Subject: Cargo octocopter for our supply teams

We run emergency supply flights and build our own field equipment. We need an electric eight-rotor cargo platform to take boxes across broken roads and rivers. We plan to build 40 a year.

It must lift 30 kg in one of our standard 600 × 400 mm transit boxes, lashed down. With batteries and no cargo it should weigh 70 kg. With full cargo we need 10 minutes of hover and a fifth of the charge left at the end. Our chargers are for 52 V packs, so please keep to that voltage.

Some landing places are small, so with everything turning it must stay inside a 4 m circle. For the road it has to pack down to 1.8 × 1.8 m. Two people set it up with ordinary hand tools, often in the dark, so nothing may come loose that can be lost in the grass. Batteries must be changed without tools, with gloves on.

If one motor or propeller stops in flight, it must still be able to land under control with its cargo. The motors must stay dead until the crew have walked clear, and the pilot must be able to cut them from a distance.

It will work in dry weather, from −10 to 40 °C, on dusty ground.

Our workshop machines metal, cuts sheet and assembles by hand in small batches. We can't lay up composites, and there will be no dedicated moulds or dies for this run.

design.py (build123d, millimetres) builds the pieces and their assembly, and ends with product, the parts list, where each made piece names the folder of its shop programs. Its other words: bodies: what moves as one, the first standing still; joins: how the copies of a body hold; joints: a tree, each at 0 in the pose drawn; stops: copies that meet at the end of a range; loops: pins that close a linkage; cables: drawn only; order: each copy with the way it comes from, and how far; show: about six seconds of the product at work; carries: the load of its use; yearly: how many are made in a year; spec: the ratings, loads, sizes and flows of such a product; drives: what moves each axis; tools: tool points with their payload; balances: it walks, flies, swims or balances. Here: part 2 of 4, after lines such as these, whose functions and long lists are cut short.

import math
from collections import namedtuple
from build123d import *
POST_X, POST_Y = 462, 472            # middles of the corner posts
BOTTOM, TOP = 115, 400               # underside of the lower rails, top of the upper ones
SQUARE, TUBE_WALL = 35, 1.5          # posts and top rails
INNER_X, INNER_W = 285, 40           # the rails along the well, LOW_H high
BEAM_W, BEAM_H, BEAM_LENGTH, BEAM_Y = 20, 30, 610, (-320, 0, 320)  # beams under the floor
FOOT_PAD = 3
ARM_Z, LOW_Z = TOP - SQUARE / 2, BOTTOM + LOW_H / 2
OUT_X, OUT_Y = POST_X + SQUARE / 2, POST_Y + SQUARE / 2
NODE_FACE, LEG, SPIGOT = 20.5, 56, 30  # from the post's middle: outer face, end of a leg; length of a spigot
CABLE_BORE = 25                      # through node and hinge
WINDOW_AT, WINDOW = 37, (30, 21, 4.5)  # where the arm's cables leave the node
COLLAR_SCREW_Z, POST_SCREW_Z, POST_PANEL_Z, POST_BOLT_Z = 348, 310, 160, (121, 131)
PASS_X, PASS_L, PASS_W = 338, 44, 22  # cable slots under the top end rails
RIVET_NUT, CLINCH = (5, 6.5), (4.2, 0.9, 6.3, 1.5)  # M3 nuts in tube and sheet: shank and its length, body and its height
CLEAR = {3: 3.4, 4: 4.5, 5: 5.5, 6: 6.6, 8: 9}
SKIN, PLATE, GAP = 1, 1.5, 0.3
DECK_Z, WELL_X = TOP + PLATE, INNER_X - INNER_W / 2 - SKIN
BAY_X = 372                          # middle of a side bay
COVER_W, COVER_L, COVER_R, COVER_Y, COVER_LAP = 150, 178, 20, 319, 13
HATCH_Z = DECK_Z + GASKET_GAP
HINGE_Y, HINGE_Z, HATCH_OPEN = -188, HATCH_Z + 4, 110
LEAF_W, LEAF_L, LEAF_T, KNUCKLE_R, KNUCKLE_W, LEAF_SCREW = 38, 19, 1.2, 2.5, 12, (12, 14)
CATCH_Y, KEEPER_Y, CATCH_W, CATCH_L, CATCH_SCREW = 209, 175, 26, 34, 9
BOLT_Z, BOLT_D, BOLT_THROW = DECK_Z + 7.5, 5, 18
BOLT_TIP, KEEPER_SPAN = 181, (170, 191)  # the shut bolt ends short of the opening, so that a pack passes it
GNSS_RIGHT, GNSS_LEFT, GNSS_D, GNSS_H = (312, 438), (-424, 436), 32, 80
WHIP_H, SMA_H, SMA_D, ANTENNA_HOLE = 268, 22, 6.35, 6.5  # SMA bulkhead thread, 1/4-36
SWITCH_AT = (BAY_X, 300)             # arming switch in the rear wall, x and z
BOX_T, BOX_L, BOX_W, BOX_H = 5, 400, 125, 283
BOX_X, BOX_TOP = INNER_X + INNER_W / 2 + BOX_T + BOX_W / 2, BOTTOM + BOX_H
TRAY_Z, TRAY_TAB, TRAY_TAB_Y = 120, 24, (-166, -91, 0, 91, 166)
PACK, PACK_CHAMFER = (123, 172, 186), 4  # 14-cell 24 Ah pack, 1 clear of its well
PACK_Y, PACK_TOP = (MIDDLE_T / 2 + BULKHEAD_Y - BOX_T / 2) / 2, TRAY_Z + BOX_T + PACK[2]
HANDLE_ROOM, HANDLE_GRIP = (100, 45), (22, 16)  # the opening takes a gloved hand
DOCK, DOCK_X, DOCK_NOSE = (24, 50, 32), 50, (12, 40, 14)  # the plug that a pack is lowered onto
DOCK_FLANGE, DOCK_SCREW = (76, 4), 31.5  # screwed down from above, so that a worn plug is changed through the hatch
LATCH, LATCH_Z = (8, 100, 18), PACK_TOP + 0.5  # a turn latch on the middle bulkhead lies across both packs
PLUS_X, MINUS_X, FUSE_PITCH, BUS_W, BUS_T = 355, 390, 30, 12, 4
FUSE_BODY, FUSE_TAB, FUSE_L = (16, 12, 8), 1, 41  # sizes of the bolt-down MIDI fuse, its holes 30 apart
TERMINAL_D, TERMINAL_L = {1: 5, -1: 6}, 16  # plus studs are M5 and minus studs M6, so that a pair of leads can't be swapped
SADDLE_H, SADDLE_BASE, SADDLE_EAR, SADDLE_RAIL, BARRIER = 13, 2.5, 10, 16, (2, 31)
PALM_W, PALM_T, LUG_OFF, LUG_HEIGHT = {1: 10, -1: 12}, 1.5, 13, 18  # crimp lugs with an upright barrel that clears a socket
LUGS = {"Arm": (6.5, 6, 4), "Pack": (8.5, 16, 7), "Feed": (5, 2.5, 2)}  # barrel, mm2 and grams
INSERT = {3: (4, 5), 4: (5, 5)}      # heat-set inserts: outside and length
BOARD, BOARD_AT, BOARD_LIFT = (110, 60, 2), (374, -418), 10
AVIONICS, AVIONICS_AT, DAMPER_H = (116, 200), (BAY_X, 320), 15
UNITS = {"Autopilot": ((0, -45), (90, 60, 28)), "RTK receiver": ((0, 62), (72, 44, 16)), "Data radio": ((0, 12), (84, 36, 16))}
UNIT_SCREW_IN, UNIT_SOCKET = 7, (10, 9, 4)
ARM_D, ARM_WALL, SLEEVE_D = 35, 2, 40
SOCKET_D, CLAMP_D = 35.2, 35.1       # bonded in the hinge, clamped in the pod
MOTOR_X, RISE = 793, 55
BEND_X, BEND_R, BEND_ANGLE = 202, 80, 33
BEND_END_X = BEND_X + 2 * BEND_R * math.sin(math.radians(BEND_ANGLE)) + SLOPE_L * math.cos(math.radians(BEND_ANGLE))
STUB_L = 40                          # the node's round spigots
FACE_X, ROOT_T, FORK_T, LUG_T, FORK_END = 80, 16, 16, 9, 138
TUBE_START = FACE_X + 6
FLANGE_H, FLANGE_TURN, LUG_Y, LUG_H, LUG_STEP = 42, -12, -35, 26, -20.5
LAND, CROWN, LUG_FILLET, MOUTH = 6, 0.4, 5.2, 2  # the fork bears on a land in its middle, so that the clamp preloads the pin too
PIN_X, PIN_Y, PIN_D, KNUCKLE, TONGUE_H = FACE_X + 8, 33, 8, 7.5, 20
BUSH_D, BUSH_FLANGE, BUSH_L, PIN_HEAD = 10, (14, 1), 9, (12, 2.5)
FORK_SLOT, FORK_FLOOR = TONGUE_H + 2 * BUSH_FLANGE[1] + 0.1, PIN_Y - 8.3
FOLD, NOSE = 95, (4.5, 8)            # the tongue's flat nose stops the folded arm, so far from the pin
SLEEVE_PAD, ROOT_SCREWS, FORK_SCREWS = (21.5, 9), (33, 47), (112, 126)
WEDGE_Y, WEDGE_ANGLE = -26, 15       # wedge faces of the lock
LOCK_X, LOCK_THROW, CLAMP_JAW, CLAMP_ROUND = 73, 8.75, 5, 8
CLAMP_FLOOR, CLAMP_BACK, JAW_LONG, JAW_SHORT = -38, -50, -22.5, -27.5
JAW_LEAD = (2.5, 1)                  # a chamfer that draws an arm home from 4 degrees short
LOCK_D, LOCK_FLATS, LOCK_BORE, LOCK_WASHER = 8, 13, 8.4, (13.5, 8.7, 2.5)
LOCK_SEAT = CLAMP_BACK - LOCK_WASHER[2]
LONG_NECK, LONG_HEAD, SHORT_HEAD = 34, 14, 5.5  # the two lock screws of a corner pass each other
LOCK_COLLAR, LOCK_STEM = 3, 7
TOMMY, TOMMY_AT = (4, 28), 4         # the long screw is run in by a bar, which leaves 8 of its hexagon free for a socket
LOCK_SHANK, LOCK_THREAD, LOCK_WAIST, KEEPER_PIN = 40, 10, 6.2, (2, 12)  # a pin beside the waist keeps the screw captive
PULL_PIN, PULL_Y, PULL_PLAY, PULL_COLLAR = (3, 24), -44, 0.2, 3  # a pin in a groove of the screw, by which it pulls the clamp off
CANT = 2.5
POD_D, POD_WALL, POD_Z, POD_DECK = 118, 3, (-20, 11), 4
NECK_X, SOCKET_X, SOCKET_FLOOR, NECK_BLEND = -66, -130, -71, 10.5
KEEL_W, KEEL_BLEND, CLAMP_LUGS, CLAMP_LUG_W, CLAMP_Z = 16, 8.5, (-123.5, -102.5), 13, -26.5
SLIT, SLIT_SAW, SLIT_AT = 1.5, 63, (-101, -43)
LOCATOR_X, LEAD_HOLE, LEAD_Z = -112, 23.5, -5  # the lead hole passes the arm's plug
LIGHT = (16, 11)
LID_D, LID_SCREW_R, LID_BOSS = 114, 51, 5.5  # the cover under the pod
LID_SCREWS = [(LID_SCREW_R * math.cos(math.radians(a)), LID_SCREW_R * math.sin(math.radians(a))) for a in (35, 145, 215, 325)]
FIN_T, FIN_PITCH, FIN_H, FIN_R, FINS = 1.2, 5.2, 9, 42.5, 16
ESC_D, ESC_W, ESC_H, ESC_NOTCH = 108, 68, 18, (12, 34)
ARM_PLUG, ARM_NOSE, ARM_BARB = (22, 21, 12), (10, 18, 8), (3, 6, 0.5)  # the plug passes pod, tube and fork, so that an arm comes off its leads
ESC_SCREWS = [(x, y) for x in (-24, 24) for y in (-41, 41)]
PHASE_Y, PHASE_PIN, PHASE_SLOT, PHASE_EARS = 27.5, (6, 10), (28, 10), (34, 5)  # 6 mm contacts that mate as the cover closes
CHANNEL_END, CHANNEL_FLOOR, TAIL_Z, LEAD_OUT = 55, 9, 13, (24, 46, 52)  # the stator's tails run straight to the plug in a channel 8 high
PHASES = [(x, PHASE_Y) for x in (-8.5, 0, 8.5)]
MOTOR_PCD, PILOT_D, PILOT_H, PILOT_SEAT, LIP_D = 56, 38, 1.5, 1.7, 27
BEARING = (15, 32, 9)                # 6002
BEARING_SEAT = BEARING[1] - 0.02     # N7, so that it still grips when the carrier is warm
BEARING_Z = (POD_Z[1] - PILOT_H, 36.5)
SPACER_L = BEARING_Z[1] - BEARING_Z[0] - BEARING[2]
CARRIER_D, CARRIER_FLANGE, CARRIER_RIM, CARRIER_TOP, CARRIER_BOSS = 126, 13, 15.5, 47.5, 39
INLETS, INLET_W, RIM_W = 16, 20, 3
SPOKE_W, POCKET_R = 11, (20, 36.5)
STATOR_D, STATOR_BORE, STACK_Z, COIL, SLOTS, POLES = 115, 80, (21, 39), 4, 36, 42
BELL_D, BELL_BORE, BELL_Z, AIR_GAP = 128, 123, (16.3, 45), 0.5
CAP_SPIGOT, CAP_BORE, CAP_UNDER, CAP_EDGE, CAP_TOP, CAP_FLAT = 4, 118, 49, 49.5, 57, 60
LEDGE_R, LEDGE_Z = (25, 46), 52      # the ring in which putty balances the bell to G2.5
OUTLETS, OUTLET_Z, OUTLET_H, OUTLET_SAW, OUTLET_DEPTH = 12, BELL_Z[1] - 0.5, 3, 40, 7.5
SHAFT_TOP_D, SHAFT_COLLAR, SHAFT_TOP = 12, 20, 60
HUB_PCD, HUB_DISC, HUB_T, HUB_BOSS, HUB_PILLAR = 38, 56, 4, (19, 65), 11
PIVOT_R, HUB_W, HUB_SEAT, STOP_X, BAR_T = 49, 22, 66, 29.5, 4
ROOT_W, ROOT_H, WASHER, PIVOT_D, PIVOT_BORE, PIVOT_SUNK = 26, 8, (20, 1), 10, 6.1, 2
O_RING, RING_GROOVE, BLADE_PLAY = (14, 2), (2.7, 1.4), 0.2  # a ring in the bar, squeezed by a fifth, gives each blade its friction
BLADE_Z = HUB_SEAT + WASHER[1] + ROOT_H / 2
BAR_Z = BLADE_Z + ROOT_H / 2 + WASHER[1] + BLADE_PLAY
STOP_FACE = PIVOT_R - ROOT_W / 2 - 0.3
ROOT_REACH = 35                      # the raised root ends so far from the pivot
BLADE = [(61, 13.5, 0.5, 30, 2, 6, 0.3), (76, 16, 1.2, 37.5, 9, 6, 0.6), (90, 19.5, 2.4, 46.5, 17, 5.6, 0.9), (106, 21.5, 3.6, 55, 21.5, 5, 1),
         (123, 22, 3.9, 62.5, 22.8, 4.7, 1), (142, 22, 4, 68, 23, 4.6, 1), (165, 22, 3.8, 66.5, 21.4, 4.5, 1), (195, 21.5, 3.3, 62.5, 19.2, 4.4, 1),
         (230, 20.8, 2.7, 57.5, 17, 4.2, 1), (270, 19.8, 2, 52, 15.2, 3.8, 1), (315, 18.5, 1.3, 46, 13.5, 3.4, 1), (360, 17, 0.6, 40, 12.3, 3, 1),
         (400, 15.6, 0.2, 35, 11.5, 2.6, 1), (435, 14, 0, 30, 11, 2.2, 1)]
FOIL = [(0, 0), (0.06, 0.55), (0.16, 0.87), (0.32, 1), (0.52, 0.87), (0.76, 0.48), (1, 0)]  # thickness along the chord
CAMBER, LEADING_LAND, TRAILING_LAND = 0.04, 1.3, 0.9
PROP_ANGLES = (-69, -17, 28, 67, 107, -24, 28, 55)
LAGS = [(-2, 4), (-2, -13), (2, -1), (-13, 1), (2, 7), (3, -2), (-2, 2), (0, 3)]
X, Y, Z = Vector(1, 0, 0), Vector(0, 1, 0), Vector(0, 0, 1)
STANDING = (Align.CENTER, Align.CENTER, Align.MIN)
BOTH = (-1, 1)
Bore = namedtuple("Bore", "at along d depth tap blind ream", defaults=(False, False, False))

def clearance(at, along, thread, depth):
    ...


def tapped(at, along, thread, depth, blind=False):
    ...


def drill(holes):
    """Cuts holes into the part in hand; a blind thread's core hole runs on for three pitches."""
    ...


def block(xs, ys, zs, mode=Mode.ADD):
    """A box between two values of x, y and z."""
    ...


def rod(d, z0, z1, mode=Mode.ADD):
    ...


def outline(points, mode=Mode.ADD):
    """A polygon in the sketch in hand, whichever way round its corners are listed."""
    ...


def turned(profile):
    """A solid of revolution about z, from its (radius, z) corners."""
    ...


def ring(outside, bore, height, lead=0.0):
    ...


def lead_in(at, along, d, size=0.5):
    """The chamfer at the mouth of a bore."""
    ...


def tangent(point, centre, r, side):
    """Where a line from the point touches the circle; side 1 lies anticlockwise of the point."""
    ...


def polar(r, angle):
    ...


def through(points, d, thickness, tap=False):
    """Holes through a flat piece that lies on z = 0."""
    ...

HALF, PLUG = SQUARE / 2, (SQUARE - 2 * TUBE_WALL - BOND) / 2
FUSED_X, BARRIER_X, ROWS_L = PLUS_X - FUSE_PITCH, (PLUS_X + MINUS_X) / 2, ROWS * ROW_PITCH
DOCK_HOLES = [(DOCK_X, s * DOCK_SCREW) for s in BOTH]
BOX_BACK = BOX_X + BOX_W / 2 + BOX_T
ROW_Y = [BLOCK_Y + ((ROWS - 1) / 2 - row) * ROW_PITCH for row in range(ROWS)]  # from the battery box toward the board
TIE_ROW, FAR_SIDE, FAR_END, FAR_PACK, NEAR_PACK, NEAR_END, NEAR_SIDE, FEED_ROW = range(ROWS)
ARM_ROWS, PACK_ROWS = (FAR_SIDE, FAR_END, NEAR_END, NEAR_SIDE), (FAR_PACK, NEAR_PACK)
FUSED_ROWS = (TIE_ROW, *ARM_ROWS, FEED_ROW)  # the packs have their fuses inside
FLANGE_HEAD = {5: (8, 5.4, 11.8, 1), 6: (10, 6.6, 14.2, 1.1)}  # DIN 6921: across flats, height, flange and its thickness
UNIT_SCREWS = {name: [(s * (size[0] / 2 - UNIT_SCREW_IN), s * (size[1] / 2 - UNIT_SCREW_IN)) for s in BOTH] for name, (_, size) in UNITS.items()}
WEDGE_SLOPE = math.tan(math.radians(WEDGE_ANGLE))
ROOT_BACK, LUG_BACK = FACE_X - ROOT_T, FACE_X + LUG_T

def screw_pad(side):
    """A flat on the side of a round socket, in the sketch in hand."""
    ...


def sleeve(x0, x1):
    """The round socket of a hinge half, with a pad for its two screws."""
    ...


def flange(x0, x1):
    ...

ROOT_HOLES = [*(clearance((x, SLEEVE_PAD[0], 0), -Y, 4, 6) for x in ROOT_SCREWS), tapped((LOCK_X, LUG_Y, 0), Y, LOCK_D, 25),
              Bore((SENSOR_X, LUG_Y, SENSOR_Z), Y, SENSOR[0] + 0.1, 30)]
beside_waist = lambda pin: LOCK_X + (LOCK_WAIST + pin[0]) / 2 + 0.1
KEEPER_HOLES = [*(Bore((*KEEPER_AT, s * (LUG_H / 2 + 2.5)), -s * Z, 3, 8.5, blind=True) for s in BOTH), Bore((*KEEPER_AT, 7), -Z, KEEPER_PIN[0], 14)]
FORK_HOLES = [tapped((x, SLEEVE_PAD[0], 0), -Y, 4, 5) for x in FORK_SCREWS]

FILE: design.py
def make_hinge_root():
    pin = (PIN_X, PIN_Y)
    near, far = (tuple(Vector(pin) + Vector(lever, FORK_FLOOR - PIN_Y).rotate(Axis.Z, FOLD))[:2] for lever in NOSE)
    with BuildPart() as part:
        sleeve(NODE_FACE, ROOT_BACK)
        flange(ROOT_BACK, FACE_X)
        with BuildSketch():  # tapers the back of the lock lug
            outline([(ROOT_BACK, WEDGE_Y), (ROOT_BACK, LUG_Y), (ROOT_BACK + (WEDGE_Y - LUG_Y) * WEDGE_SLOPE, LUG_Y)])
        extrude(amount=FLANGE_H, both=True, mode=Mode.SUBTRACT)
        with BuildSketch():
            outline([(FACE_X, PIN_Y - KNUCKLE), (PIN_X, PIN_Y - KNUCKLE), tangent(near, pin, KNUCKLE, -1), near, far, (FACE_X, PIN_Y + KNUCKLE)])
            with Locations(pin):
                Circle(KNUCKLE)
        extrude(amount=TONGUE_H / 2, both=True)
        drill([Bore((NODE_FACE, 0, 0), X, SOCKET_D, STUB_L + 0.5), Bore((FACE_X, 0, 0), -X, CABLE_BORE, FACE_X - NODE_FACE),
               Bore((*pin, TONGUE_H / 2), -Z, BUSH_D, TONGUE_H), *KEEPER_HOLES, *ROOT_HOLES])
        lead_in((NODE_FACE, 0, 0), X, SOCKET_D)
        lead_in((FACE_X, 0, 0), -X, CABLE_BORE, MOUTH)
    return part.part


def make_hinge_fork():
    pin, back, edge = (PIN_X, PIN_Y), FACE_X + FORK_T, FACE_X + CROWN
    lug = lambda y: LUG_BACK - (WEDGE_Y - y) * WEDGE_SLOPE
    with BuildSketch() as plan:
        outline([(FACE_X, LAND), (FACE_X, -LAND), (edge, LUG_Y), (lug(LUG_Y), LUG_Y),
                 (LUG_BACK, WEDGE_Y), (LUG_BACK, LUG_STEP), (back, LUG_STEP), (back, FORK_FLOOR), tangent((back, FORK_FLOOR), pin, KNUCKLE, 1),
                 tangent((edge, FORK_FLOOR), pin, KNUCKLE, -1), (edge, FORK_FLOOR)])
        fillet([v for v in plan.vertices() if abs(v.X - LUG_BACK) + abs(v.Y - LUG_STEP) < 0.01], LUG_FILLET)
        with Locations(pin):
            Circle(KNUCKLE)
    with BuildPart() as part:
        flange(FACE_X, back)
        extrude(plan.sketch, amount=FLANGE_H, both=True, mode=Mode.INTERSECT)
        sleeve(back, FORK_END)
        block((FACE_X, back), (FORK_FLOOR, PIN_Y + 2 * KNUCKLE), (-FORK_SLOT / 2, FORK_SLOT / 2), Mode.SUBTRACT)
        drill([Bore((FORK_END, 0, 0), -X, SOCKET_D, FORK_END - TUBE_START), Bore((FACE_X, 0, 0), X, CABLE_BORE, FORK_T),
               Bore((*pin, FLANGE_H / 2), -Z, BUSH_D, FLANGE_H), *FORK_HOLES])
        lead_in((FORK_END, 0, 0), -X, SOCKET_D)
        lead_in((FACE_X, 0, 0), X, CABLE_BORE, MOUTH)
    return part.part


# The pin's shoulder stands on the tongue's upper bush, and its nut draws the tongue down onto the fork's lower knuckle
PIN_SEAT = TONGUE_H / 2 + BUSH_FLANGE[1]
PIN_FIT, NECK_FIT, PIN_NECK = PIN_D - 0.04, BUSH_D - 0.04, FLANGE_H / 2 - PIN_SEAT + 0.3
PIN_SHANK, PIN_L, PIN_TOP = PIN_SEAT + FLANGE_H / 2, 44, PIN_NECK + PIN_HEAD[1]
RELIEF, THREAD_RELIEF, PIN_KEY = (0.6, 1.5), (4.6, 2), (4, 4)  # where wheel and threading tool run out; the key's socket
PIN_THREAD = -PIN_SHANK - THREAD_RELIEF[1]
PIN_PROFILE = [(0, PIN_TOP), (PIN_HEAD[0] / 2 - 0.8, PIN_TOP), (PIN_HEAD[0] / 2, PIN_TOP - 0.8), (PIN_HEAD[0] / 2, PIN_NECK),
               ((BUSH_D - RELIEF[0]) / 2, PIN_NECK), ((BUSH_D - RELIEF[0]) / 2, PIN_NECK - RELIEF[1]), (NECK_FIT / 2, PIN_NECK - RELIEF[1]), (NECK_FIT / 2, 0),
               ((PIN_D - RELIEF[0]) / 2, 0), ((PIN_D - RELIEF[0]) / 2, -RELIEF[1]), (PIN_FIT / 2, -RELIEF[1]),
               (PIN_FIT / 2, 0.5 - PIN_SHANK), (PIN_FIT / 2 - 0.5, -PIN_SHANK), (THREAD_RELIEF[0] / 2, -PIN_SHANK), (THREAD_RELIEF[0] / 2, PIN_THREAD),
               (3, PIN_THREAD), (3, 0.7 - PIN_L), (2.3, -PIN_L), (0, -PIN_L)]


def make_hinge_pin():
    flats, depth = PIN_KEY
    with BuildPart() as part:
        add(turned(PIN_PROFILE))
        with BuildSketch(Plane.XY.offset(PIN_TOP)):
            RegularPolygon(flats / 2, 6, major_radius=False)
        extrude(amount=-depth, mode=Mode.SUBTRACT)
        with Locations(Plane((0, 0, PIN_TOP - depth), z_dir=-Z)):  # the drill's point
            Cone(flats / 2 - 0.05, 0, 0.7, align=STANDING, mode=Mode.SUBTRACT)
    return part.part


PULL_AT = (beside_waist(PULL_PIN), PULL_Y)
CLAMP_HOLES = [Bore((LOCK_X, CLAMP_BACK, 0), Y, LOCK_BORE, CLAMP_FLOOR - CLAMP_BACK), Bore((*PULL_AT, LUG_H / 2), -Z, PULL_PIN[0], LUG_H)]


def make_lock_clamp():
    """Its long jaw stays on the root's lug and keeps it from turning when the short one has let go."""
    root = lambda y: (ROOT_BACK + (WEDGE_Y - y) * WEDGE_SLOPE, y)
    fork = lambda y: (LUG_BACK - (WEDGE_Y - y) * WEDGE_SLOPE, y)
    left, right = ROOT_BACK - CLAMP_JAW, LUG_BACK + CLAMP_JAW
    with BuildPart() as part:
        with BuildSketch() as plan:
            outline([root(JAW_LONG), root(CLAMP_FLOOR), fork(CLAMP_FLOOR), fork(JAW_SHORT - JAW_LEAD[1]), (fork(JAW_SHORT)[0] + JAW_LEAD[0], JAW_SHORT),
                     (right, JAW_SHORT), (right, CLAMP_BACK), (left, CLAMP_BACK), (left, JAW_LONG)])
            fillet([v for v in plan.vertices() if abs(v.Y - CLAMP_FLOOR) < 0.01], 3.2)
            fillet([v for v in plan.vertices() if abs(v.Y - CLAMP_BACK) < 0.01], CLAMP_ROUND)
        extrude(amount=LUG_H / 2, both=True)
        drill(CLAMP_HOLES)
    return part.part


LOCK_R, WAIST_END = LOCK_FLATS / math.sqrt(3) + 0.1, LOCK_THREAD - LOCK_SHANK  # LOCK_R clears the hexagon's corners
PULL_GROOVE = [LOCK_SEAT - PULL_Y + s * (PULL_PIN[0] / 2 + PULL_PLAY) for s in (1, -1)]
WAIST_START = PULL_GROOVE[1] - PULL_COLLAR
SHANK_PROFILE = [(LOCK_R, 0), (LOCK_D / 2, 0),
                 *(corner for top, foot in (PULL_GROOVE, (WAIST_START, WAIST_END))
                   for corner in ((LOCK_D / 2, top), (LOCK_WAIST / 2, top), (LOCK_WAIST / 2, foot), (LOCK_D / 2, foot))),
                 (LOCK_D / 2, 0.9 - LOCK_SHANK), (LOCK_D / 2 - 0.9, -LOCK_SHANK), (0, -LOCK_SHANK)]
STEM_PROFILE = [(LOCK_R, LONG_NECK), (LOCK_STEM / 2, LONG_NECK - 8), (LOCK_STEM / 2, LOCK_COLLAR + 3),
                (LOCK_FLATS / 2 - 0.1, LOCK_COLLAR), (LOCK_FLATS / 2 - 0.1, 0)]
TOMMY_HOLE = Bore((0, LOCK_FLATS / 2, LONG_NECK + TOMMY_AT), -Y, TOMMY[0], LOCK_FLATS)


def lock_screw(top, below_head, holes=()):
    with BuildPart() as part:
        with BuildSketch(Plane.XY.offset(-LOCK_SHANK)):
            RegularPolygon(LOCK_FLATS / 2, 6, major_radius=False)
        extrude(amount=LOCK_SHANK + top)
        add(turned([(0, top), (LOCK_R - 1.2, top), (LOCK_R, top - 1.2), *below_head]), mode=Mode.INTERSECT)
        drill(holes)
    return part.part


def make_long_lock_screw():
    return lock_screw(LONG_NECK + LONG_HEAD, STEM_PROFILE + SHANK_PROFILE[1:], [TOMMY_HOLE])


def make_short_lock_screw():  # a ring wrench goes on between its head and the long screw's stem
    return lock_screw(SHORT_HEAD, SHANK_PROFILE)


TUBE_END = MOTOR_X + SOCKET_FLOOR
BEND_RUN, BEND_DROP = polar(BEND_R, BEND_ANGLE - 90)
SLOPE = [(BEND_X + BEND_RUN, BEND_R + BEND_DROP), (BEND_END_X - BEND_RUN, RISE - BEND_R - BEND_DROP)]  # x and z of the straight between the bends
PEG_HOLE = 4.1                       # the tips of the fork's and the pod's screws peg the tube; one tube serves either hand
TUBE_HOLES = [*(Bore((x, s * ARM_D / 2, 0), -s * Y, PEG_HOLE, 4) for s in BOTH for x in FORK_SCREWS),
              *(Bore(Vector(MOTOR_X + LOCATOR_X, 0, RISE) + way * (ARM_D / 2), -way, PEG_HOLE, 4)
                for way in (Vector(0, *polar(1, CANT)), Vector(0, *polar(1, 180 - CANT))))]


def make_arm_tube():
    with BuildPart() as part:
        with BuildLine(Plane.XZ) as path:
            Line((TUBE_START, 0), (BEND_X, 0))
            RadiusArc((BEND_X, 0), SLOPE[0], -BEND_R)
            Line(*SLOPE)
            RadiusArc(SLOPE[1], (BEND_END_X, RISE), BEND_R)
            Line((BEND_END_X, RISE), (TUBE_END, RISE))
        with BuildSketch(Plane.YZ.offset(TUBE_START)):
            Circle(ARM_D / 2)
            Circle(ARM_D / 2 - ARM_WALL, mode=Mode.SUBTRACT)
        sweep(path=path.wire())
        drill(TUBE_HOLES)
    return part.part


# ================================================================ pod
POD_CEILING, LID_TOP = POD_Z[1] - POD_DECK, POD_Z[0] + PLATE
MOTOR_SCREWS = [polar(MOTOR_PCD / 2, 45 + 90 * k) for k in range(4)]
KEEL_Z = CLAMP_Z - CLAMP_LUG_W / 2
MOUNT_HOLES = [*(hole for x in CLAMP_LUGS for hole in (clearance((x, -KEEL_W / 2, CLAMP_Z), Y, 4, KEEL_W / 2), tapped((x, 0, CLAMP_Z), Y, 4, KEEL_W / 2))),
               *(tapped((LOCATOR_X, s * SLEEVE_PAD[0], 0), -s * Y, 4, 5) for s in BOTH)]


def phase_slot(z0, z1, play, mode=Mode.SUBTRACT):
    with BuildSketch(Plane.XY.offset(z0), mode=Mode.PRIVATE) as section:
        with Locations((0, PHASE_Y)):
            SlotOverall(*(size + 2 * play for size in PHASE_SLOT))
    extrude(section.sketch, amount=z1 - z0, mode=mode)


CHANNEL_START = PHASE_Y - PHASE_SLOT[1] / 2 - 0.1
CHANNEL = (0, (CHANNEL_START + CHANNEL_END) / 2, PHASE_SLOT[0] + 0.2, CHANNEL_END - CHANNEL_START, PHASE_SLOT[1] / 2 + 0.1)  # middle, sizes and corner


def lead_channel(z0, z1):
    """Open at the top, so that the stator goes down with its tails and plug on it."""
    with BuildSketch(Plane.XY.offset(z0), mode=Mode.PRIVATE) as section:
        with Locations(CHANNEL[:2]):
            RectangleRounded(*CHANNEL[2:])
    extrude(section.sketch, amount=z1 - z0, mode=Mode.SUBTRACT)


def make_motor_mount():
    with BuildPart() as part:
        with BuildSketch(Plane.XY.offset(POD_Z[0])) as plan:
            Circle(POD_D / 2)
            Rectangle(-NECK_X, 2 * SLEEVE_PAD[0], align=(Align.MAX, Align.CENTER))
            fillet([v for v in plan.vertices() if NECK_X + 1 < v.X < 0], NECK_BLEND)
        extrude(amount=POD_Z[1] - POD_Z[0])
        with BuildSketch(Plane.YZ.offset(SOCKET_X)) as section:
            Circle(SLEEVE_D / 2)
            Rectangle(KEEL_W, -KEEL_Z, align=(Align.CENTER, Align.MAX))
            fillet([v for v in section.vertices() if KEEL_Z + 1 < v.Y < -1], KEEL_BLEND)
            for side in BOTH:
                screw_pad(side)
        extrude(amount=NECK_X - SOCKET_X)
        with BuildSketch(Plane.XZ) as waste:  # leaves the two clamp lugs of the keel
            outline([(SOCKET_X - 1, POD_Z[0] - 1), (CLAMP_LUGS[1], POD_Z[0] - 1), (CLAMP_LUGS[1], POD_Z[0]), (NECK_X, POD_Z[0]), (NECK_X, KEEL_Z - 1), (SOCKET_X - 1, KEEL_Z - 1)])
            with Locations((sum(CLAMP_LUGS) / 2, CLAMP_Z)):
                Rectangle(CLAMP_LUGS[1] - CLAMP_LUGS[0] + CLAMP_LUG_W, 10, align=(Align.CENTER, Align.MIN), mode=Mode.SUBTRACT)
            with Locations(*((x, CLAMP_Z) for x in CLAMP_LUGS)):
                Circle(CLAMP_LUG_W / 2, mode=Mode.SUBTRACT)
            with Locations((sum(CLAMP_LUGS) / 2, CLAMP_Z)):
                Circle((CLAMP_LUGS[1] - CLAMP_LUGS[0] - CLAMP_LUG_W) / 2)
        extrude(amount=SLEEVE_D, both=True, mode=Mode.SUBTRACT)
        with BuildSketch(Plane.XY.offset(POD_Z[0])) as room:
            Circle(POD_D / 2 - POD_WALL)
            with Locations(*LID_SCREWS):
                Circle(LID_BOSS, mode=Mode.SUBTRACT)
            fillet([v for v in room.vertices() if abs(v.Y) > 1 and math.hypot(v.X, v.Y) > POD_D / 2 - POD_WALL - 0.01], LID_BOSS)
        extrude(amount=POD_CEILING - POD_Z[0], mode=Mode.SUBTRACT)
        rod(LID_D, POD_Z[0], LID_TOP, Mode.SUBTRACT)
        block((POD_D / 2 - 8, POD_D), (-LIGHT[0] / 2, LIGHT[0] / 2), (POD_Z[0], POD_Z[0] + PLATE + LIGHT[1]), Mode.SUBTRACT)
        rod(PILOT_D + 0.05, POD_Z[1] - PILOT_SEAT, POD_Z[1], Mode.SUBTRACT)
        with BuildSketch(Plane.XZ):
            with Locations((SLIT_AT[0] - 20, SLIT_AT[1])):
                SlotCenterToCenter(40, SLIT_SAW)
        extrude(amount=SLIT / 2, both=True, mode=Mode.SUBTRACT)
        phase_slot(POD_CEILING, POD_Z[1], 0.5)
        lead_channel(CHANNEL_FLOOR, POD_Z[1])
        drill([Bore((SOCKET_X, 0, 0), X, CLAMP_D, SOCKET_FLOOR - SOCKET_X), Bore((SOCKET_FLOOR, 0, LEAD_Z), X, LEAD_HOLE, 22),
               *(Bore((x, y, POD_Z[1]), -Z, d, POD_DECK) for points, d in (([(0, 0)], LIP_D), (MOTOR_SCREWS, CLEAR[5])) for x, y in points),
               *(tapped((x, y, LID_TOP), Z, 3, 7, True) for x, y in LID_SCREWS), *MOUNT_HOLES])
        lead_in((SOCKET_X, 0, 0), X, CLAMP_D)
    return part.part


def make_mount_cover():  # the controller's heat sink, on paste: 0.03 m2 in the rotor's wash sheds its 47 W at about 30 K
    with BuildPart() as part:
        with BuildSketch():
            with GridLocations(0, FIN_PITCH, 1, FINS):
                Rectangle(LID_D, FIN_T)
            Circle(FIN_R, mode=Mode.INTERSECT)
        extrude(amount=-FIN_H)
        Cylinder(LID_D / 2 - GAP, PLATE, align=STANDING)
        drill(through(LID_SCREWS + ESC_SCREWS, CLEAR[3], PLATE))
    return part.part


BEARING_TOP, STATOR_SEAT = BEARING_Z[1] + BEARING[2], STATOR_BORE / 2 - 0.025
CARRIER_HOLES = [tapped((x, y, POD_Z[1]), Z, 5, 10, True) for x, y in MOTOR_SCREWS]


def make_stator_carrier():
    seat, shoulder, flange_r = STATOR_SEAT, STATOR_BORE / 2 + 2, CARRIER_D / 2
    with BuildPart() as part:
        add(turned([(BEARING_SEAT / 2 + 0.4, BEARING_Z[0]), (PILOT_D / 2 - 0.4, BEARING_Z[0]), (PILOT_D / 2, BEARING_Z[0] + 0.4), (PILOT_D / 2, POD_Z[1]),
                    (flange_r, POD_Z[1]), (flange_r, CARRIER_RIM), (flange_r - RIM_W, CARRIER_RIM), (flange_r - RIM_W, CARRIER_FLANGE), (shoulder, CARRIER_FLANGE),
                    (shoulder, STACK_Z[0]), (seat, STACK_Z[0]), (seat, STACK_Z[1] - 0.5), (seat - 0.5, STACK_Z[1]), (CARRIER_BOSS / 2, STACK_Z[1]),
                    (CARRIER_BOSS / 2, CARRIER_TOP), (LIP_D / 2, CARRIER_TOP), (LIP_D / 2, BEARING_TOP), (BEARING_SEAT / 2, BEARING_TOP), (BEARING_SEAT / 2, BEARING_Z[0] + 0.4)]))
        with BuildSketch(Plane.XY.offset(CARRIER_FLANGE)):  # air inlets
            with PolarLocations(flange_r - 1, INLETS, start_angle=180 / INLETS):
                Rectangle(10, INLET_W)
        extrude(amount=CARRIER_RIM - CARRIER_FLANGE, mode=Mode.SUBTRACT)
        with BuildSketch(Plane.XY.offset(STACK_Z[1])) as pockets:  # between the spokes
            Circle(POCKET_R[1])
            Circle(POCKET_R[0], mode=Mode.SUBTRACT)
            for angle in (45, 135):
                Rectangle(STATOR_BORE, SPOKE_W, rotation=angle, mode=Mode.SUBTRACT)
            fillet(pockets.vertices(), 5.5)
        extrude(amount=CARRIER_FLANGE - STACK_Z[1], mode=Mode.SUBTRACT)
        lead_channel(POD_Z[1], STACK_Z[1])
        drill(CARRIER_HOLES)
    return part.part


OUTER_SPACER, INNER_SPACER = (BEARING[1] - 0.1, 29), (19, BEARING[0] + 0.1)


def make_outer_spacer():
    return ring(*OUTER_SPACER, SPACER_L, 0.3)


def make_inner_spacer():
    return ring(*INNER_SPACER, SPACER_L, 0.3)


SHAFT_END, SHAFT_PRESS = BEARING_Z[0] + 0.2, SHAFT_TOP_D + 0.03
SHAFT_HOLES = [tapped((0, 0, SHAFT_END), Z, 6, 12, True), tapped((0, 0, SHAFT_TOP), -Z, 5, 12, True)]


def make_motor_shaft():
    journal = BEARING[0] / 2
    with BuildPart() as part:
        add(turned([(0, SHAFT_END), (journal - 0.5, SHAFT_END), (journal, SHAFT_END + 0.5), (journal, BEARING_TOP), (SHAFT_COLLAR / 2, BEARING_TOP),
                    (SHAFT_COLLAR / 2, CAP_UNDER), (SHAFT_PRESS / 2, CAP_UNDER), (SHAFT_PRESS / 2, SHAFT_TOP - 0.5), (SHAFT_PRESS / 2 - 0.5, SHAFT_TOP), (0, SHAFT_TOP)]))
        drill(SHAFT_HOLES)
    return part.part


HUB_SCREWS = [polar(HUB_PCD / 2, 45 + 90 * k) for k in range(4)]
CAP_FIT, DOME_R = BELL_BORE - 0.04, 110  # bonded, as a press fit of aluminium in steel would let go in the cold

def make_bell_cap():
    spigot, foot = CAP_FIT / 2, BELL_Z[1] - CAP_SPIGOT
    with BuildPart() as part:
        with BuildSketch(Plane.XZ):
            with BuildLine():
                Polyline((CAP_FLAT / 2, CAP_TOP), (SHAFT_TOP_D / 2, CAP_TOP), (SHAFT_TOP_D / 2, CAP_UNDER + 0.5), (SHAFT_TOP_D / 2 + 0.5, CAP_UNDER),
                         (LEDGE_R[0], CAP_UNDER), (LEDGE_R[0], LEDGE_Z), (LEDGE_R[1], LEDGE_Z), (LEDGE_R[1], CAP_UNDER),
                         (CAP_BORE / 2, CAP_UNDER), (CAP_BORE / 2, foot), (spigot - 0.5, foot), (spigot, foot + 0.5), (spigot, BELL_Z[1]),
                         (BELL_D / 2, BELL_Z[1]), (BELL_D / 2, CAP_EDGE))
                RadiusArc((BELL_D / 2, CAP_EDGE), (CAP_FLAT / 2, CAP_TOP), -DOME_R)
            make_face()
        revolve(axis=Axis.Z)
        with BuildSketch(Plane.XY.offset(OUTLET_Z)):  # air outlets
            with PolarLocations(BELL_D / 2 + OUTLET_SAW / 2 - OUTLET_DEPTH, OUTLETS):
                Circle(OUTLET_SAW / 2)
        extrude(amount=OUTLET_H, mode=Mode.SUBTRACT)
        drill([tapped((x, y, CAP_TOP), -Z, 4, CAP_TOP - CAP_UNDER) for x, y in HUB_SCREWS])
    return part.part


def make_bell_ring():
    bore, outside = BELL_BORE / 2, BELL_D / 2
    return turned([(bore + 0.4, BELL_Z[0]), (outside - 0.4, BELL_Z[0]), (outside, BELL_Z[0] + 0.4), (outside, BELL_Z[1]), (bore + 0.4, BELL_Z[1]),
                   (bore, BELL_Z[1] - 0.4), (bore, BELL_Z[0] + 0.4)])


PIVOTS = [(PIVOT_R, 0), (-PIVOT_R, 0)]
BAR_SCREWS, BAR_SCREW_DEPTH = [(s * (STOP_X + STOP_FACE) / 2, 0) for s in BOTH], 6


def make_hub():
    with BuildPart() as part:
        with BuildSketch(Plane.XY.offset(CAP_TOP)) as base:
            Circle(HUB_DISC / 2)
            SlotCenterToCenter(2 * PIVOT_R, HUB_W)
            fillet([v for v in base.vertices() if abs(v.X) < HUB_DISC / 2 and abs(v.Y) > 1], 6.5)
        extrude(amount=HUB_T)
        for height, reach in ((HUB_SEAT, PIVOT_R + HUB_W), (BAR_Z, STOP_FACE)):  # blade seats, then the stops that carry the bar
            with BuildSketch(Plane.XY.offset(CAP_TOP)):
                SlotCenterToCenter(2 * PIVOT_R, HUB_W)
                Rectangle(2 * reach, HUB_DISC, mode=Mode.INTERSECT)
                Rectangle(2 * STOP_X, HUB_DISC, mode=Mode.SUBTRACT)
            extrude(amount=height - CAP_TOP)
        rod(HUB_BOSS[0], CAP_TOP, HUB_BOSS[1])
        rod(HUB_PILLAR, CAP_TOP, BAR_Z)
        rod(SHAFT_TOP_D + 0.1, CAP_TOP, SHAFT_TOP + 0.5, Mode.SUBTRACT)
        drill([clearance((0, 0, BAR_Z), -Z, 5, BAR_Z - CAP_TOP), *(clearance((x, y, CAP_TOP), Z, 4, HUB_T) for x, y in HUB_SCREWS),
               *(Bore((x, y, HUB_SEAT), -Z, PIVOT_D + 0.05, PIVOT_SUNK) for x, y in PIVOTS), *(tapped((x, y, CAP_TOP), Z, 6, HUB_SEAT - CAP_TOP) for x, y in PIVOTS),
               *(tapped((x, y, BAR_Z), -Z, 3, BAR_SCREW_DEPTH, True) for x, y in BAR_SCREWS)])
    return part.part


BAR_WINDOW = (19, 17, 10)  # middle, length, width
RING_R = sum(O_RING) / 2


def make_hub_bar():
    with BuildPart() as part:
        with BuildSketch():
            SlotCenterToCenter(2 * PIVOT_R, HUB_W)
            with GridLocations(2 * BAR_WINDOW[0], 0, 2, 1):
                SlotOverall(*BAR_WINDOW[1:], mode=Mode.SUBTRACT)
        extrude(amount=BAR_T)
        with BuildSketch():
            with Locations(*PIVOTS):
                Circle(RING_R + RING_GROOVE[0] / 2)
                Circle(RING_R - RING_GROOVE[0] / 2, mode=Mode.SUBTRACT)
        extrude(amount=RING_GROOVE[1], mode=Mode.SUBTRACT)
        drill(through(PIVOTS, PIVOT_BORE, BAR_T) + through([(0, 0)], CLEAR[5], BAR_T) + through(BAR_SCREWS, CLEAR[3], BAR_T))
    return part.part


BLADE_BUSH = (PIVOT_D, PIVOT_BORE, BAR_Z - HUB_SEAT + PIVOT_SUNK)


def make_blade_bush():
    return ring(*BLADE_BUSH, 0.3)


# ================================================================ bought parts
BUTTON = {3: (5.7, 1.65, 2), 4: (7.6, 2.2, 2.5), 5: (9.5, 2.75, 3), 6: (10.5, 3.3, 4), 8: (14, 4.4, 5)}  # ISO 7380: head, height, key
CAP_HEAD = {4: (7, 4, 3), 5: (8.5, 5, 4)}  # ISO 4762
NUT = {5: (8, 4.7, 6.2), 6: (10, 5.2, 7)}  # ISO 7040: across flats, height, height with the nylon
CONE_WASHER = {5: (11, 1.2), 6: (14, 1.5)}  # DIN 6796, pressed flat


def key_socket(key, height):
    with Locations((0, 0, height * 0.45)):
        add(Solid.extrude(Face(Wire.make_polygon([polar(key / math.sqrt(3), 60 * k) for k in range(6)])), Z * height), mode=Mode.SUBTRACT)


def make_button_screw(d, length):
    head, height, key = BUTTON[d]
    with BuildPart() as part:
        with BuildSketch(Plane.XZ):
            with BuildLine():
                Polyline((head * 0.21, height), (0, height), (0, -length), (d * 0.38, -length), (d / 2, d * 0.12 - length), (d / 2, 0), (head / 2, 0), (head / 2, height * 0.15))
                RadiusArc((head / 2, height * 0.15), (head * 0.21, height), -head * 0.45)
            make_face()
        revolve(axis=Axis.Z)
        key_socket(key, height)
    return part.part


def make_cap_screw(d, length):
    head, height, key = CAP_HEAD[d]
    with BuildPart() as part:
        add(turned([(0, -length), (d * 0.38, -length), (d / 2, d * 0.12 - length), (d / 2, 0), (head / 2, 0), (head / 2, height * 0.9), (head * 0.45, height), (0, height)]))
        key_socket(key, height)
    return part.part


def blade_section(row):
    """Points along the lower and the upper face of one row, from leading to trailing edge, about the pivot."""
    radius, lead_y, lead_z, chord, pitch, thickness, share = row
    run, drop = polar(chord, pitch)
    lower, upper = [], []
    for s, full in FOIL:
        land = LEADING_LAND if s < 0.3 else TRAILING_LAND
        height = (1 - share) * thickness + share * (land + (thickness - land) * full)
        middle = lead_z - s * drop + share * CAMBER * chord * 4 * s * (1 - s)
        lower.append(Vector(radius - PIVOT_R, lead_y - s * run, middle - height / 2))
        upper.append(Vector(radius - PIVOT_R, lead_y - s * run, middle + height / 2))
    return lower, upper


def chord_line(points):
    return Edge.make_spline(points, parameters=[math.sqrt(s + 0.04) for s, _ in FOIL])


def make_blade_ccw():
    """Carbon laminate, solid at the root: about 140 MPa in the neck at full thrust, of the 500 that it bears."""
    with BuildPart() as part:
        sections = []
        for lower, upper in map(blade_section, BLADE):
            edges = [chord_line(lower), Edge.make_line(lower[-1], upper[-1]), chord_line(upper).reversed(), Edge.make_line(upper[0], lower[0])]
            sections.append(Face(Wire(edges)))
        loft(sections)
        with BuildSketch(Plane.XY.offset(-ROOT_H / 2)):
            with Locations(((ROOT_REACH - ROOT_W / 2) / 2, 0)):
                SlotOverall(ROOT_REACH + ROOT_W / 2, ROOT_W)
        extrude(amount=ROOT_H)
        rod(PIVOT_D + 0.2, -ROOT_H, ROOT_H, Mode.SUBTRACT)
    return part.part


def make_blade_cw():
    with BuildPart() as part:
        add(make_blade_ccw())
        mirror(about=Plane.XZ, mode=Mode.REPLACE)
    return part.part


def make_rivet_nut():
    r, length = RIVET_NUT[0] / 2, RIVET_NUT[1]
    return turned([(1.6, 0), (r, 0), (r, 0.4 - length), (r - 0.4, -length), (1.5, -length), (1.5, 4 - length), (1.6, 4 - length)])


def make_clinch_nut():
    shank, length, body, height = CLINCH
    return turned([(1.5, -length), (shank / 2, -length), (shank / 2, 0), (body / 2, 0), (body / 2, height), (1.5, height)])


def make_insert(d):
    outside, length = INSERT[d]
    return turned([(d / 2, 0), (outside / 2, 0), (outside / 2, -length), (d / 2, -length)])


def flanged(flats, height, flange_d, flange_t):
    """The hexagon of a bolt or a nut, standing on its flange or washer."""
    with BuildPart() as part:
        with BuildSketch():
            RegularPolygon(flats / 2, 6, major_radius=False)
        extrude(amount=height)
        rod(flange_d, 0, flange_t)
    return part.part


def make_terminal_stud(d):
    with BuildPart() as part:
        add(flanged(*FLANGE_HEAD[d]))
        add(turned([(0, 0), (0, -TERMINAL_L), (d * 0.38, -TERMINAL_L), (d / 2, d * 0.12 - TERMINAL_L), (d / 2, 0)]))
    return part.part


def make_terminal_nut(d):
    flats, height = NUT[d][0], NUT[d][1] + CONE_WASHER[d][1]
    with BuildPart() as part:
        add(flanged(flats, height, *CONE_WASHER[d]))
        rod(d, 0, height, Mode.SUBTRACT)
    return part.part


def make_friction_ring():
    with BuildPart() as part:
        Torus(RING_R, O_RING[1] / 2)
    return part.part


def make_grommet():
    lip, lining, flange_t = 1.5, 2, 1.2
    with BuildPart() as part:
        for z, height, grown in ((0, flange_t, lip), (-TUBE_WALL, TUBE_WALL, 0), (-TUBE_WALL - flange_t, flange_t, lip)):
            with BuildSketch(Plane.XY.offset(z)):
                SlotOverall(PASS_L + 2 * grown, PASS_W + 2 * grown)
                SlotOverall(PASS_L - 2 * lining, PASS_W - 2 * lining, mode=Mode.SUBTRACT)
            extrude(amount=height)
    return part.part


def make_nut(d):
    flats, height, overall = NUT[d]
    with BuildPart() as part:
        with BuildSketch():
            RegularPolygon(flats / 2, 6, major_radius=False)
        extrude(amount=height)
        rod(flats * 0.9, height, overall)
        rod(d, 0, overall, Mode.SUBTRACT)
    return part.part


def make_dowel(d, length):
    return turned([(0, 0), (d * 0.4, 0), (d / 2, d * 0.1), (d / 2, length - d * 0.1), (d * 0.4, length), (0, length)])


def make_hinge_bush():
    flange_d, flange_t = BUSH_FLANGE
    outside, bore = BUSH_D / 2 + 0.01, PIN_D / 2
    return turned([(bore, flange_t), (flange_d / 2, flange_t), (flange_d / 2, 0), (outside, 0), (outside, 0.5 - BUSH_L), (outside - 0.3, -BUSH_L), (bore, -BUSH_L)])


def make_bearing_inner():
    return ring(20.4, BEARING[0], BEARING[2])


def make_bearing_outer():
    return ring(BEARING[1], 20.8, BEARING[2], 0.3)


def make_stator():
    tooth_root, shoe = STATOR_BORE / 2 + 3.5, STATOR_D / 2 - 1.5
    with BuildPart() as part:
        with BuildSketch(Plane.XY.offset(STACK_Z[0])):
            Circle(STATOR_D / 2)
            Circle(STATOR_BORE / 2, mode=Mode.SUBTRACT)
            with PolarLocations(tooth_root, SLOTS, start_angle=180 / SLOTS):
                Rectangle(20, 1.2, align=(Align.MIN, Align.CENTER), mode=Mode.SUBTRACT)
        extrude(amount=STACK_Z[1] - STACK_Z[0])
        with BuildSketch(Plane.XY.offset(STACK_Z[0] - COIL)):
            with PolarLocations(tooth_root + 0.5, SLOTS):
                Rectangle(shoe - tooth_root - 1, 6.2, align=(Align.MIN, Align.CENTER))
        extrude(amount=STACK_Z[1] - STACK_Z[0] + 2 * COIL)
        block((-LEAD_OUT[0] / 2, LEAD_OUT[0] / 2), LEAD_OUT[1:], (CHANNEL_FLOOR + 0.5, STACK_Z[0]))  # the tails are potted in here, pointing inward
    return part.part


def make_magnet_ring():
    inside = STATOR_D / 2 + AIR_GAP
    with BuildPart() as part:
        with BuildSketch(Plane.XY.offset(STACK_Z[0] - 1)):
            Circle(BELL_BORE / 2 - 0.05)
            Circle(inside, mode=Mode.SUBTRACT)
            with PolarLocations(inside, POLES):
                Rectangle(5, 1.2, mode=Mode.SUBTRACT)
        extrude(amount=STACK_Z[1] - STACK_Z[0] + 2)
    return part.part


ESC_SOCKET = (ESC_NOTCH[0] - ESC_W / 2, 0, ESC_H / 2)


def arm_nose(play):
    """About the controller's socket, along x: its one square corner is the key, and the barb of its latch lies on top."""
    length, width, height = ARM_NOSE
    with BuildSketch(Plane.YZ, mode=Mode.PRIVATE) as section:
        SlotOverall(width + 2 * play, height + 2 * play)
        Rectangle(width / 2 + play, height / 2 + play, align=(Align.MAX, Align.MAX))
    with BuildSketch(Plane.XZ, mode=Mode.PRIVATE) as barb:
        with Locations((length / 2 - play, height / 2 - 1)):
            outline([(0, 0), (ARM_BARB[0] + 2 * play, 0), (ARM_BARB[0] + 2 * play, 1 + play), (0, 1 + ARM_BARB[2] + play)])
    with BuildPart(mode=Mode.PRIVATE) as nose:
        extrude(section.sketch, amount=length + play)
        extrude(barb.sketch, amount=ARM_BARB[1] / 2 + play, both=True)
    return nose.part


def make_speed_controller():
    with BuildPart() as part:
        with BuildSketch():
            Circle(ESC_D / 2)
            Rectangle(ESC_W, ESC_D, mode=Mode.INTERSECT)
        extrude(amount=ESC_H)
        block((-ESC_W / 2, ESC_SOCKET[0]), (-ESC_NOTCH[1] / 2, ESC_NOTCH[1] / 2), (0, ESC_H), Mode.SUBTRACT)
        add(Pos(ESC_SOCKET) * arm_nose(0.05), mode=Mode.SUBTRACT)
        drill([*(Bore((x, y, 0), Z, 3, 6) for x, y in ESC_SCREWS), *(Bore((x, y, ESC_H), -Z, PHASE_PIN[0], PHASE_PIN[1] + 1) for x, y in PHASES)])
        for x, y in PHASES:
            lead_in((x, y, ESC_H), -Z, PHASE_PIN[0], 0.8)
    return part.part


def make_arm_plug():
    with BuildPart() as part:
        with BuildSketch(Plane.YZ):
            SlotOverall(*ARM_PLUG[1:])
        extrude(amount=-ARM_PLUG[0])
        add(arm_nose(0))
        block((-ARM_PLUG[0] / 2, -ARM_BARB[0]), (-ARM_BARB[1] / 2, ARM_BARB[1] / 2), (0, ARM_PLUG[2] / 2 + 1.5))  # a thumb here frees the latch
    return part.part


def make_phase_plug():  # its head takes the tails from the side
    foot = LID_TOP + ESC_H + 0.5
    with BuildPart() as part:
        phase_slot(foot, CARRIER_FLANGE, 0, Mode.ADD)
        with BuildSketch(Plane.XY.offset(CARRIER_FLANGE)):
            with Locations((0, PHASE_Y)):
                SlotOverall(PHASE_EARS[0], PHASE_SLOT[1])
        extrude(amount=PHASE_EARS[1])
        with Locations(*((x, y, foot - PHASE_PIN[1]) for x, y in PHASES)):
            add(make_dowel(PHASE_PIN[0], PHASE_PIN[1] + 2))
    return part.part


LIGHT_BACK = POD_D / 2 - 7


def make_light():
    with BuildPart() as part:
        block((LIGHT_BACK, POD_D), (0.1 - LIGHT[0] / 2, LIGHT[0] / 2 - 0.1), (0, LIGHT[1]))
        rod(POD_D, 0, LIGHT[1], Mode.INTERSECT)
    return part.part


def make_foot():
    with BuildPart() as part:
        with BuildSketch():
            RectangleRounded(SQUARE, SQUARE, TUBE_WALL)
        extrude(amount=FOOT_PAD)
        inside = HALF - TUBE_WALL + 0.15
        block((-inside, inside), (-inside, inside), (FOOT_PAD, 20))
        block((3 - inside, inside - 3), (3 - inside, inside - 3), (FOOT_PAD + 2, 20), Mode.SUBTRACT)
    return part.part


EYE_SHANK = 40


def make_cargo_eye():
    with BuildPart() as part:
        rod(6, -EYE_SHANK, 0)
        rod(17, 0, 5)
        with Locations((0, 0, 16)):
            Torus(11, 3, rotation=(90, 0, 0))
    return part.part


def make_deck_leaf():
    """About the hinge's axis; its tab stops the open hatch."""
    foot, face = DECK_Z - HINGE_Z, HATCH_Z + PLATE + LEAF_T - HINGE_Z
    with BuildPart() as part:
        block((-LEAF_W / 2, LEAF_W / 2), (-LEAF_L, 0), (foot, foot + LEAF_T))
        with BuildSketch(Plane.YZ):
            Circle(KNUCKLE_R)
            outline([(0, 0), (-KNUCKLE_R, 0), (-KNUCKLE_R, foot), (0, foot)])
            with Locations(Rotation(0, 0, HATCH_OPEN)):
                outline([(0, face), (6, face), (6, face + 1.5), (0, face + 1.5)])
        extrude(amount=KNUCKLE_W / 2, both=True)
        Cylinder(1.2, LEAF_W, rotation=(0, 90, 0))
        drill([clearance((s * LEAF_SCREW[0], -LEAF_SCREW[1], foot), Z, 3, LEAF_T) for s in BOTH])
    return part.part


def make_hatch_leaf():
    foot = HATCH_Z + PLATE - HINGE_Z
    with BuildPart() as part:
        block((-LEAF_W / 2, LEAF_W / 2), (0, LEAF_L), (foot, foot + LEAF_T))
        Cylinder(KNUCKLE_R, LEAF_W, rotation=(0, 90, 0))
        Cylinder(1.25, LEAF_W, rotation=(0, 90, 0), mode=Mode.SUBTRACT)
        Box(KNUCKLE_W + 0.2, 2 * KNUCKLE_R + 0.6, 10, mode=Mode.SUBTRACT)
        drill([clearance((s * LEAF_SCREW[0], LEAF_SCREW[1], foot), Z, 3, LEAF_T) for s in BOTH])
    return part.part


def bolt_guide(span, foot):
    """A plate with a barrel on it, about the bolt's axis and between its screws."""
    with BuildPart() as part:
        block((-CATCH_W / 2, CATCH_W / 2), span, (foot, foot + LEAF_T))
        block((-4, 4), span, (foot, 0))
        with Locations(Rotation(-90, 0, 0)):
            rod(8, *span)
            rod(BOLT_D + 0.1, *span, Mode.SUBTRACT)
        drill([clearance((s * CATCH_SCREW, 0, foot), Z, 3, LEAF_T) for s in BOTH])
    return part.part


KNOB_D = 3


def make_catch_case():
    with BuildPart() as part:
        add(bolt_guide((-CATCH_L / 2, CATCH_L / 2), DECK_Z - BOLT_Z))
        with BuildSketch():
            SlotCenterToCenter(BOLT_THROW, KNOB_D + 0.1, rotation=90)
        extrude(amount=5, mode=Mode.SUBTRACT)
    return part.part


def make_catch_keeper():
    return bolt_guide([y - KEEPER_Y for y in KEEPER_SPAN], HATCH_Z + PLATE - BOLT_Z)


def make_catch_bolt():
    """About its knob."""
    reach = CATCH_Y - BOLT_THROW / 2 - BOLT_TIP
    with BuildPart() as part:
        with Locations(Plane((0, -reach, 0), z_dir=Y)):
            add(make_dowel(BOLT_D, reach + 8))
        rod(KNOB_D, 0, 5)
        rod(8, 5, 8)
    return part.part


STUD_L = 9


def make_gnss_antenna():
    r = GNSS_D / 2
    return turned([(0, -STUD_L), (SMA_D / 2, -STUD_L), (SMA_D / 2, 0), (r, 0), (r, 20), (r - 1.5, 22), (r - 1.5, GNSS_H - 3), (r - 4, GNSS_H), (0, GNSS_H)])


def make_aerial_socket():
    with BuildPart() as part:
        with BuildSketch():
            RegularPolygon(7, 6)
        extrude(amount=6)
        rod(SMA_D, -STUD_L, 0)
        rod(10, 6, SMA_H)
    return part.part


def make_whip():
    return turned([(0, SMA_H), (7.5, SMA_H), (7.5, 38), (6, 40), (6, 48), (7.5, 50), (7, 140), (4, 185), (3, WHIP_H - 2), (2, WHIP_H), (0, WHIP_H)])


def make_arming_switch():
    with BuildPart() as part:
        Box(13, 8, 10, align=(Align.CENTER, Align.CENTER, Align.MAX))
        block((-5, 5), (-0.4, 0.4), (-15, -10))
        rod(6, 0, 8)
        rod(3, 8, 17)
    return part.part


PANEL_NUT = (8, 1.6)                 # across flats, height


def make_panel_nut(d):
    with BuildPart() as part:
        with BuildSketch():
            RegularPolygon(PANEL_NUT[0] / 2, 6, major_radius=False)
            Circle(d / 2, mode=Mode.SUBTRACT)
        extrude(amount=PANEL_NUT[1])
    return part.part


def dock_nose(mode):
    """Tapered, so that it centres the pack before the contacts meet."""
    with BuildSketch(Plane.XY.offset(DOCK[2]), mode=Mode.PRIVATE) as section:
        with Locations((DOCK_X, 0)):
            RectangleRounded(*DOCK_NOSE[:2], 5)
    extrude(section.sketch, amount=DOCK_NOSE[2], taper=12, mode=mode)


def make_battery():
    (room_w, room_h), (grip_w, grip_h) = HANDLE_ROOM, HANDLE_GRIP
    with BuildPart() as part:
        with BuildSketch():
            RectangleRounded(*PACK[:2], 8)
        extrude(amount=PACK[2])
        chamfer(part.edges().group_by(Axis.Z)[0] + part.edges().group_by(Axis.Z)[-1], PACK_CHAMFER)
        reach = DOCK_FLANGE[0] / 2 + PACK_CHAMFER
        block((DOCK_X - DOCK[0] / 2 - PACK_CHAMFER, PACK[0]), (-reach, reach), (0, DOCK[2]), Mode.SUBTRACT)
        dock_nose(Mode.SUBTRACT)
        with BuildSketch(Plane.XZ) as handle:
            with Locations((0, PACK[2])):
                Rectangle(PACK[0] - 2 * PACK_CHAMFER, room_h + grip_h, align=(Align.CENTER, Align.MIN))
                Rectangle(room_w, room_h, align=(Align.CENTER, Align.MIN), mode=Mode.SUBTRACT)
            fillet([v for v in handle.vertices() if v.Y > PACK[2] + 1], 10)
        extrude(amount=grip_w / 2, both=True)
        with Locations((-PACK[0] / 3, PACK[1] / 4)):
            rod(12, PACK[2], PACK[2] + 1)  # the standby button
    return part.part


def make_battery_plug():
    """About the middle of its pack."""
    with BuildPart() as part:
        for length, height in ((DOCK[1], DOCK[2]), DOCK_FLANGE):
            with BuildSketch():
                with Locations((DOCK_X, 0)):
                    RectangleRounded(DOCK[0], length, 3)
            extrude(amount=height)
        dock_nose(Mode.ADD)
        drill(through(DOCK_HOLES, CLEAR[4], DOCK_FLANGE[1]))
    return part.part


def make_fuse():
    """About the middle of its tabs' underside."""
    with BuildPart() as part:
        Box(FUSE_L, FUSE_BODY[1], FUSE_TAB, align=STANDING)
        with Locations((0, 0, FUSE_TAB / 2)):
            Box(*FUSE_BODY)
        drill(through([(s * FUSE_PITCH / 2, 0) for s in BOTH], CLEAR[5], FUSE_TAB))
    return part.part


def make_lug(size, pole):
    with BuildPart() as part:
        with BuildSketch():
            with Locations((LUG_OFF / 2, 0)):
                SlotCenterToCenter(LUG_OFF, PALM_W[pole])
        extrude(amount=PALM_T)
        with Locations((LUG_OFF, 0)):
            rod(LUGS[size][0], 0, LUG_HEIGHT)
        drill(through([(0, 0)], TERMINAL_D[pole] + 0.3, PALM_T))
    return part.part


def make_pillar(d, height):
    """A standoff or a damper: an M3 stud below, an M3 hole above."""
    with BuildPart() as part:
        rod(d, 0, height)
        rod(3, -5, 0)
        rod(3, height - 6, height, Mode.SUBTRACT)
    return part.part


UNIT_PORTS = {"Autopilot": [(x, y) for y in (-12, 12) for x in range(-35, 36, 14)], "RTK receiver": [(x, 0) for x in (-22, 0, 22)],
              "Data radio": [(x, 0) for x in (-28, -6, 6, 17)]}


def make_unit(name):
    """A cased radio or computer, with latching sockets on top and two tapped holes below."""
    size = UNITS[name][1]
    with BuildPart() as part:
        with BuildSketch():
            RectangleRounded(*size[:2], 4)
        extrude(amount=size[2])
        with Locations(*((x, y, size[2]) for x, y in UNIT_PORTS[name])):
            Box(*UNIT_SOCKET, align=STANDING)
        drill([Bore((x, y, 0), Z, 3, 6) for x, y in UNIT_SCREWS[name]])
    return part.part


# ================================================================ where the copies stand
def facing(at, way):
    """A place whose z points along way: a screw's head stands out that way."""
    return Location(Plane(at, z_dir=way))


def on(frames, *places):
    return [frame * place for frame in frames for place in places]


def spots(points, z, way=Z):
    return [facing((x, y, z), way) for x, y in points]


ENDS = [Location(), Rot(0, 0, 180)]  # the right bay or the front, and the same turned end for end
CORNERS = [Location((a * POST_X, b * POST_Y, 0), (0, 0, 90 * k)) for k, (a, b) in enumerate([(1, 1), (-1, 1), (-1, -1), (1, -1)])]
NODES = on(CORNERS, Pos(0, 0, ARM_Z))
ARMS = on(NODES, Location(), Rot(0, 0, 90))
HANDS = [-1, 1] * 4                  # the side of the hinge pin; -1 has a propeller that turns anticlockwise
JOINTS = [arm * Rot(90 - 90 * hand, 0, 0) for arm, hand in zip(ARMS, HANDS)]
PINS = [arm * Pos(PIN_X, hand * PIN_Y, PIN_SEAT) for arm, hand in zip(ARMS, HANDS)]
PODS = [arm * Pos(MOTOR_X, 0, RISE) * Rot(-hand * CANT, 0, 0) for arm, hand in zip(ARMS, HANDS)]
ROTORS = [pod * Rot(0, 0, angle - 90 * ((k + 1) // 2)) for k, (pod, angle) in enumerate(zip(PODS, PROP_ANGLES))]
BLADES = [[rotor * Rot(0, 0, side) * Pos(PIVOT_R, 0, BLADE_Z) * Rot(0, 0, lag) for side, lag in zip((0, 180), lags)] for rotor, lags in zip(ROTORS, LAGS)]
SIDE_ARMS, END_ARMS = (0, 3, 4, 7), (1, 2, 5, 6)  # those that stand on the side walls, and on the end walls
LOCKS = on(JOINTS, Location(Plane((LOCK_X, LOCK_SEAT, 0), x_dir=Z, z_dir=-Y)))
END_WALLS = on(ENDS, Location(Plane((0, -OUT_Y, 0), x_dir=X, z_dir=-Y)))
upright = lambda x: Location(Plane((x, 0, 0), x_dir=Y, z_dir=X))
reversed_at = lambda x: Location(Plane((x, 0, 0), x_dir=-Y, z_dir=-X))
SIDE_WALLS = on(ENDS, upright(OUT_X))
BAY_PANELS = [*on(ENDS, upright(WELL_X)), reversed_at(WELL_X + SKIN)]  # the third shuts in the avionics
BOX_WALLS = on(ENDS, upright(BOX_X - BOX_W / 2 - BOX_T), reversed_at(BOX_BACK))
PACKS = on(ENDS, *(Pos(BOX_X, s * PACK_Y, TRAY_Z + BOX_T) for s in (1, -1)))
COVERS = on(ENDS, *(Pos(BAY_X, s * COVER_Y, DECK_Z) for s in BOTH))
BOARDS = on(ENDS, Pos(*BOARD_AT, BOTTOM + BOARD_LIFT))
TRAY = Pos(*AVIONICS_AT, BOTTOM + DAMPER_H)
SADDLES, BUS_TOP = on(ENDS, Pos(0, 0, BOTTOM)), BOTTOM + SADDLE_H + BUS_T
GNSS = [Pos(*at, DECK_Z) for at in (GNSS_RIGHT, GNSS_LEFT)]
AERIAL = COVERS[3] * Pos(0, 0, PLATE)
SWITCH = facing((SWITCH_AT[0], OUT_Y, SWITCH_AT[1]), Y)
FLOOR_Z, BEAM_Z = BOTTOM - PLATE, BOTTOM - PLATE - BEAM_H
lengthwise = lambda x, z: Location((x, 0, z), (0, 0, 90))
plug_in = lambda y, z: [Location(Plane((INNER_X, s * y, z), x_dir=X, z_dir=-s * Y)) for s in BOTH]
fuses = lambda *rows: on(ENDS, *(Pos(PLUS_X - FUSE_PITCH / 2, ROW_Y[row], BUS_TOP) for row in rows))
lugs = lambda pole, *rows: on(ENDS, *(lug_seat(row, pole) for row in rows))
studs = lambda x, z, rows: on(SADDLES, *(Location((x, ROW_Y[row], z), (180, 0, 0)) for row in rows))
lug_name = lambda size, pole: f"{size} lug" if pole > 0 else f"{size} minus lug"
LUG_ROWS = {"Arm": ARM_ROWS, "Pack": (*PACK_ROWS, TIE_ROW), "Feed": (FEED_ROW,)}
LATCHES = on(ENDS, Pos(BOX_X, 0, LATCH_Z))
across_box = lambda y, thickness: Location(Plane((BOX_X, y + thickness / 2, 0), x_dir=X, z_dir=-Y))


def lug_seat(row, pole):
    """A plus lug lies on its fuse, or a pack's on the bar itself; the barrels of a pair point apart."""
    if pole < 0:
        return Pos(MINUS_X, ROW_Y[row], BUS_TOP)
    x, z = (FUSED_X, BUS_TOP + FUSE_TAB) if row in FUSED_ROWS else (PLUS_X, BUS_TOP)
    return Location((x, ROW_Y[row], z), (0, 0, 180))


AT = {
    "Corner node": NODES,
    "Window liner": on(ARMS, Pos(-WINDOW_AT, 0, -HALF)),
    "Post plug": on(CORNERS, Pos(0, 0, TOP - SQUARE)),
    "Collar screw": on(CORNERS, facing((NODE_FACE, 0, COLLAR_SCREW_Z), X), facing((0, NODE_FACE, COLLAR_SCREW_Z), Y)),
